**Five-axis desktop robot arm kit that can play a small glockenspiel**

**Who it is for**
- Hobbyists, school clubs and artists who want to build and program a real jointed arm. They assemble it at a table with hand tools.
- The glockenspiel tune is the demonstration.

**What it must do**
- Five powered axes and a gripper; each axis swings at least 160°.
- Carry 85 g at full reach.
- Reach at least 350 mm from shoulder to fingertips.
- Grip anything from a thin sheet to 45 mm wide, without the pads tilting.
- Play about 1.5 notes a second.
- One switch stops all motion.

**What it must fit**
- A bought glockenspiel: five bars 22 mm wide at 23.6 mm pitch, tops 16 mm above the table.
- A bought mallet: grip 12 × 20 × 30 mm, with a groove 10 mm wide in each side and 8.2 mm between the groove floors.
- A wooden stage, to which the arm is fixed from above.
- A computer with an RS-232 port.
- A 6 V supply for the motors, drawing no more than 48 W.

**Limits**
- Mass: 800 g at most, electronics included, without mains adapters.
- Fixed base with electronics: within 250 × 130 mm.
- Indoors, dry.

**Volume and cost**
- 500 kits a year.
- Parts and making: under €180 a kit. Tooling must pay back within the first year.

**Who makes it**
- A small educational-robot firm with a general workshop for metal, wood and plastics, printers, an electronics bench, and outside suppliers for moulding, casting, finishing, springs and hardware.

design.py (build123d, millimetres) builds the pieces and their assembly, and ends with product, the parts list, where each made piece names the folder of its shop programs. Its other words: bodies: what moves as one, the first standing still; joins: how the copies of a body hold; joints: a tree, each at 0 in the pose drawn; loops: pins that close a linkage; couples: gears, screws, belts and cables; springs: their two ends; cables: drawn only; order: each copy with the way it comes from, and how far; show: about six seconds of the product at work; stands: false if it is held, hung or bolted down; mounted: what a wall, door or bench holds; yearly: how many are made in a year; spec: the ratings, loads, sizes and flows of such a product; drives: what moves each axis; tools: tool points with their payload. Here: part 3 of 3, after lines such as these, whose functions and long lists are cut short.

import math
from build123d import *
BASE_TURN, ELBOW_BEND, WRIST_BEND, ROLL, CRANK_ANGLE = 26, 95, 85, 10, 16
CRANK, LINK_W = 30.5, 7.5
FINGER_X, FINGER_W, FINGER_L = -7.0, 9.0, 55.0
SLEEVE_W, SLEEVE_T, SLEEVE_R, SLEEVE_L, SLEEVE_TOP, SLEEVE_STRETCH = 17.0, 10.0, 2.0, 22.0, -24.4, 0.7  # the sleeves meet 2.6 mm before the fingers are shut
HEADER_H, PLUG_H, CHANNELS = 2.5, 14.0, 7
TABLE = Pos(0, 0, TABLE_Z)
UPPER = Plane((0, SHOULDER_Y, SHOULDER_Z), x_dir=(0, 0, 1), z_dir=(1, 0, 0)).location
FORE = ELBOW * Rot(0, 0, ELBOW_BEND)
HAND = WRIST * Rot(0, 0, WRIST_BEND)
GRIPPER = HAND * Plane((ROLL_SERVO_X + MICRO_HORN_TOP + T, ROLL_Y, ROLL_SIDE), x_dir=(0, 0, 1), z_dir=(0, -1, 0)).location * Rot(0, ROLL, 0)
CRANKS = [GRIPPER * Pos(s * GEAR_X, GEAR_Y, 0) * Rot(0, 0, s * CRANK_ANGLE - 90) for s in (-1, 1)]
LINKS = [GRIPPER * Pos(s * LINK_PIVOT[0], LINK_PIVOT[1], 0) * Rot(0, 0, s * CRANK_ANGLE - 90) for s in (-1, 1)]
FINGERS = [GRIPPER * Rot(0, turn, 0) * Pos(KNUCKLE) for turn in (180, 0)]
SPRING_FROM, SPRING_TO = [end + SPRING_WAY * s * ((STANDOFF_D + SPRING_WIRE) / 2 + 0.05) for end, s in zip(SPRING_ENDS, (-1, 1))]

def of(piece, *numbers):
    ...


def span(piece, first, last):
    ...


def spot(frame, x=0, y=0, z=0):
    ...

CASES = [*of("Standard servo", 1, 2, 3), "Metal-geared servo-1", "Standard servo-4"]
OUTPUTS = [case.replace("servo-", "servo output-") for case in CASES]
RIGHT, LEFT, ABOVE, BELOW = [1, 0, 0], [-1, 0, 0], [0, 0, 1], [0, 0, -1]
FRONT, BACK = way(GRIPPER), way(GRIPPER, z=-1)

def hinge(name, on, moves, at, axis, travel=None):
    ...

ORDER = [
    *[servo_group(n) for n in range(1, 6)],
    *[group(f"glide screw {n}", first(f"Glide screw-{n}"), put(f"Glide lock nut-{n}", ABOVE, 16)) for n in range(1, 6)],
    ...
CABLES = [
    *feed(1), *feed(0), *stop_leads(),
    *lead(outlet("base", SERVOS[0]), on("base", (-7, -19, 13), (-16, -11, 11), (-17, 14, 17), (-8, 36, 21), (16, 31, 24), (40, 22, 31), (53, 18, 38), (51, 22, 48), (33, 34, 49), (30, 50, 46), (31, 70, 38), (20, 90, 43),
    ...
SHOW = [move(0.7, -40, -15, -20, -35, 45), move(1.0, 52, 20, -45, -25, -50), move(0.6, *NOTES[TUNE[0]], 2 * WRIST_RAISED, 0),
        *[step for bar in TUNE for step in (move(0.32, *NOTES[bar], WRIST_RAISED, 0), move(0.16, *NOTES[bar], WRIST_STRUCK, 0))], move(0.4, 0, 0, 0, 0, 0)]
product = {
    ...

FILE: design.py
    "joins": [
        ["Relief tie-1", "Carrier-1", "tie"], ["Bunch tie-1", "Cross spacer-3", "tie"],
        *[[f"Coupling tie-{n}", other, "tie"] for n in (1, 2) for other in (f"Cross spacer-{n}", f"Lead coupling-{n + 3}")],
        *[[f"Finger sleeve-{n}", f"Finger-{n}", "press"] for n in (1, 2)],
        *[[copy, "Carrier-1", "glue"] for copy in of("Carrier foot", 1, 2)],
        *[[copy, "Bottom plate-1", "glue"] for copy in span("Base foot", 1, 4)],
        *[[copy, "Servo board-1", "solder"] for copy in span("Servo header", 1, 8) + of("Power terminal", 1, 2)],
        *[[f"Servo plug-{n + 1}", f"Servo header-{n // 4 + 1}", "press"] for n in range(CHANNELS)],  # sprung contacts grip the pins
        [f"Servo plug-{CHANNELS + 1}", "Servo header-5", "press"],
    ],
    # The arm's ranges are the servos' full 180 degrees; only the taught poses keep it off its own base, the board and the stage
    "joints": [
        hinge("base", "base", "turret", spot(TABLE), ABOVE, [BASE_TURN - 90, BASE_TURN + 90]),
        hinge("shoulder", "turret", "upper arm", spot(UPPER), RIGHT, [-90, 90]),
        hinge("elbow", "upper arm", "forearm", spot(FORE), RIGHT, [-30 - ELBOW_BEND, 150 - ELBOW_BEND]),
        hinge("wrist", "forearm", "hand", spot(HAND), RIGHT, [-90 - WRIST_BEND, 90 - WRIST_BEND]),
        hinge("roll", "hand", "gripper", spot(GRIPPER), ABOVE, [-90 - ROLL, 90 - ROLL]),
        hinge("grip", "gripper", "left crank", spot(CRANKS[0]), BACK, [-10, 59]),
        hinge("right crank", "gripper", "right crank", spot(CRANKS[1]), BACK),
        hinge("left links", "gripper", "left links", spot(LINKS[0]), FRONT),
        hinge("right links", "gripper", "right links", spot(LINKS[1]), FRONT),
        hinge("left knuckle", "left crank", "left finger", spot(FINGERS[0]), FRONT),
        hinge("right knuckle", "right crank", "right finger", spot(FINGERS[1]), FRONT),
    ],
    "loops": [{"between": [f"{side} links", f"{side} finger"], "at": spot(links, CRANK), "axis": FRONT} for side, links in zip(("left", "right"), LINKS)],
    "couples": [{"follows": "right crank", "drive": "grip", "ratio": -1, "between": ["Idle crank-1", "Drive crank-1"]}],
    # Servos are sold by stall torque (peak) and idle speed; rated is taken as three quarters of stall
    "drives": [
        *[{"joint": joint, "by": [CASES[n], OUTPUTS[n]], "rated": 0.4, "peak": 0.54, "speed": 330} for joint, n in (("base", 0), ("wrist", 4))],
        {"joint": "shoulder", "by": [CASES[2], OUTPUTS[2]], "rated": 2 * 0.4, "peak": 2 * 0.54, "speed": 330},
        {"joint": "elbow", "by": [CASES[3], OUTPUTS[3]], "rated": 0.7, "peak": 0.94, "speed": 300},
        *[{"joint": joint, "by": [f"Micro servo-{n}", f"Micro servo output-{n}"], "rated": 0.22, "peak": 0.3, "speed": 430} for joint, n in (("roll", 1), ("grip", 2))],
    ],
    # With the full payload at full reach the elbow holds 0.47 N m, and the shoulder 0.9 N m less the spring's 0.3
    "tools": [{"on": "Finger sleeve-2", "at": spot(FINGERS[1], FINGER_X - SLEEVE_W / 2, SLEEVE_TOP - SLEEVE_L / 2), "payload_kg": 0.085}],
    "springs": [{"copy": "Balance spring-1", "from": ["turret", list(SPRING_FROM)], "to": ["upper arm", list(SPRING_TO)]}],
    "cables": CABLES,
    "order": ORDER,
    "show": SHOW,
    "stands": False,
    "mounted": ["Bottom plate-1", "Glockenspiel frame-1"],
    "spec": {"grams": 770, "volts": 6, "watts": 48},  # an estimate for the arm with its leads and fitted board, without props and adapters
}
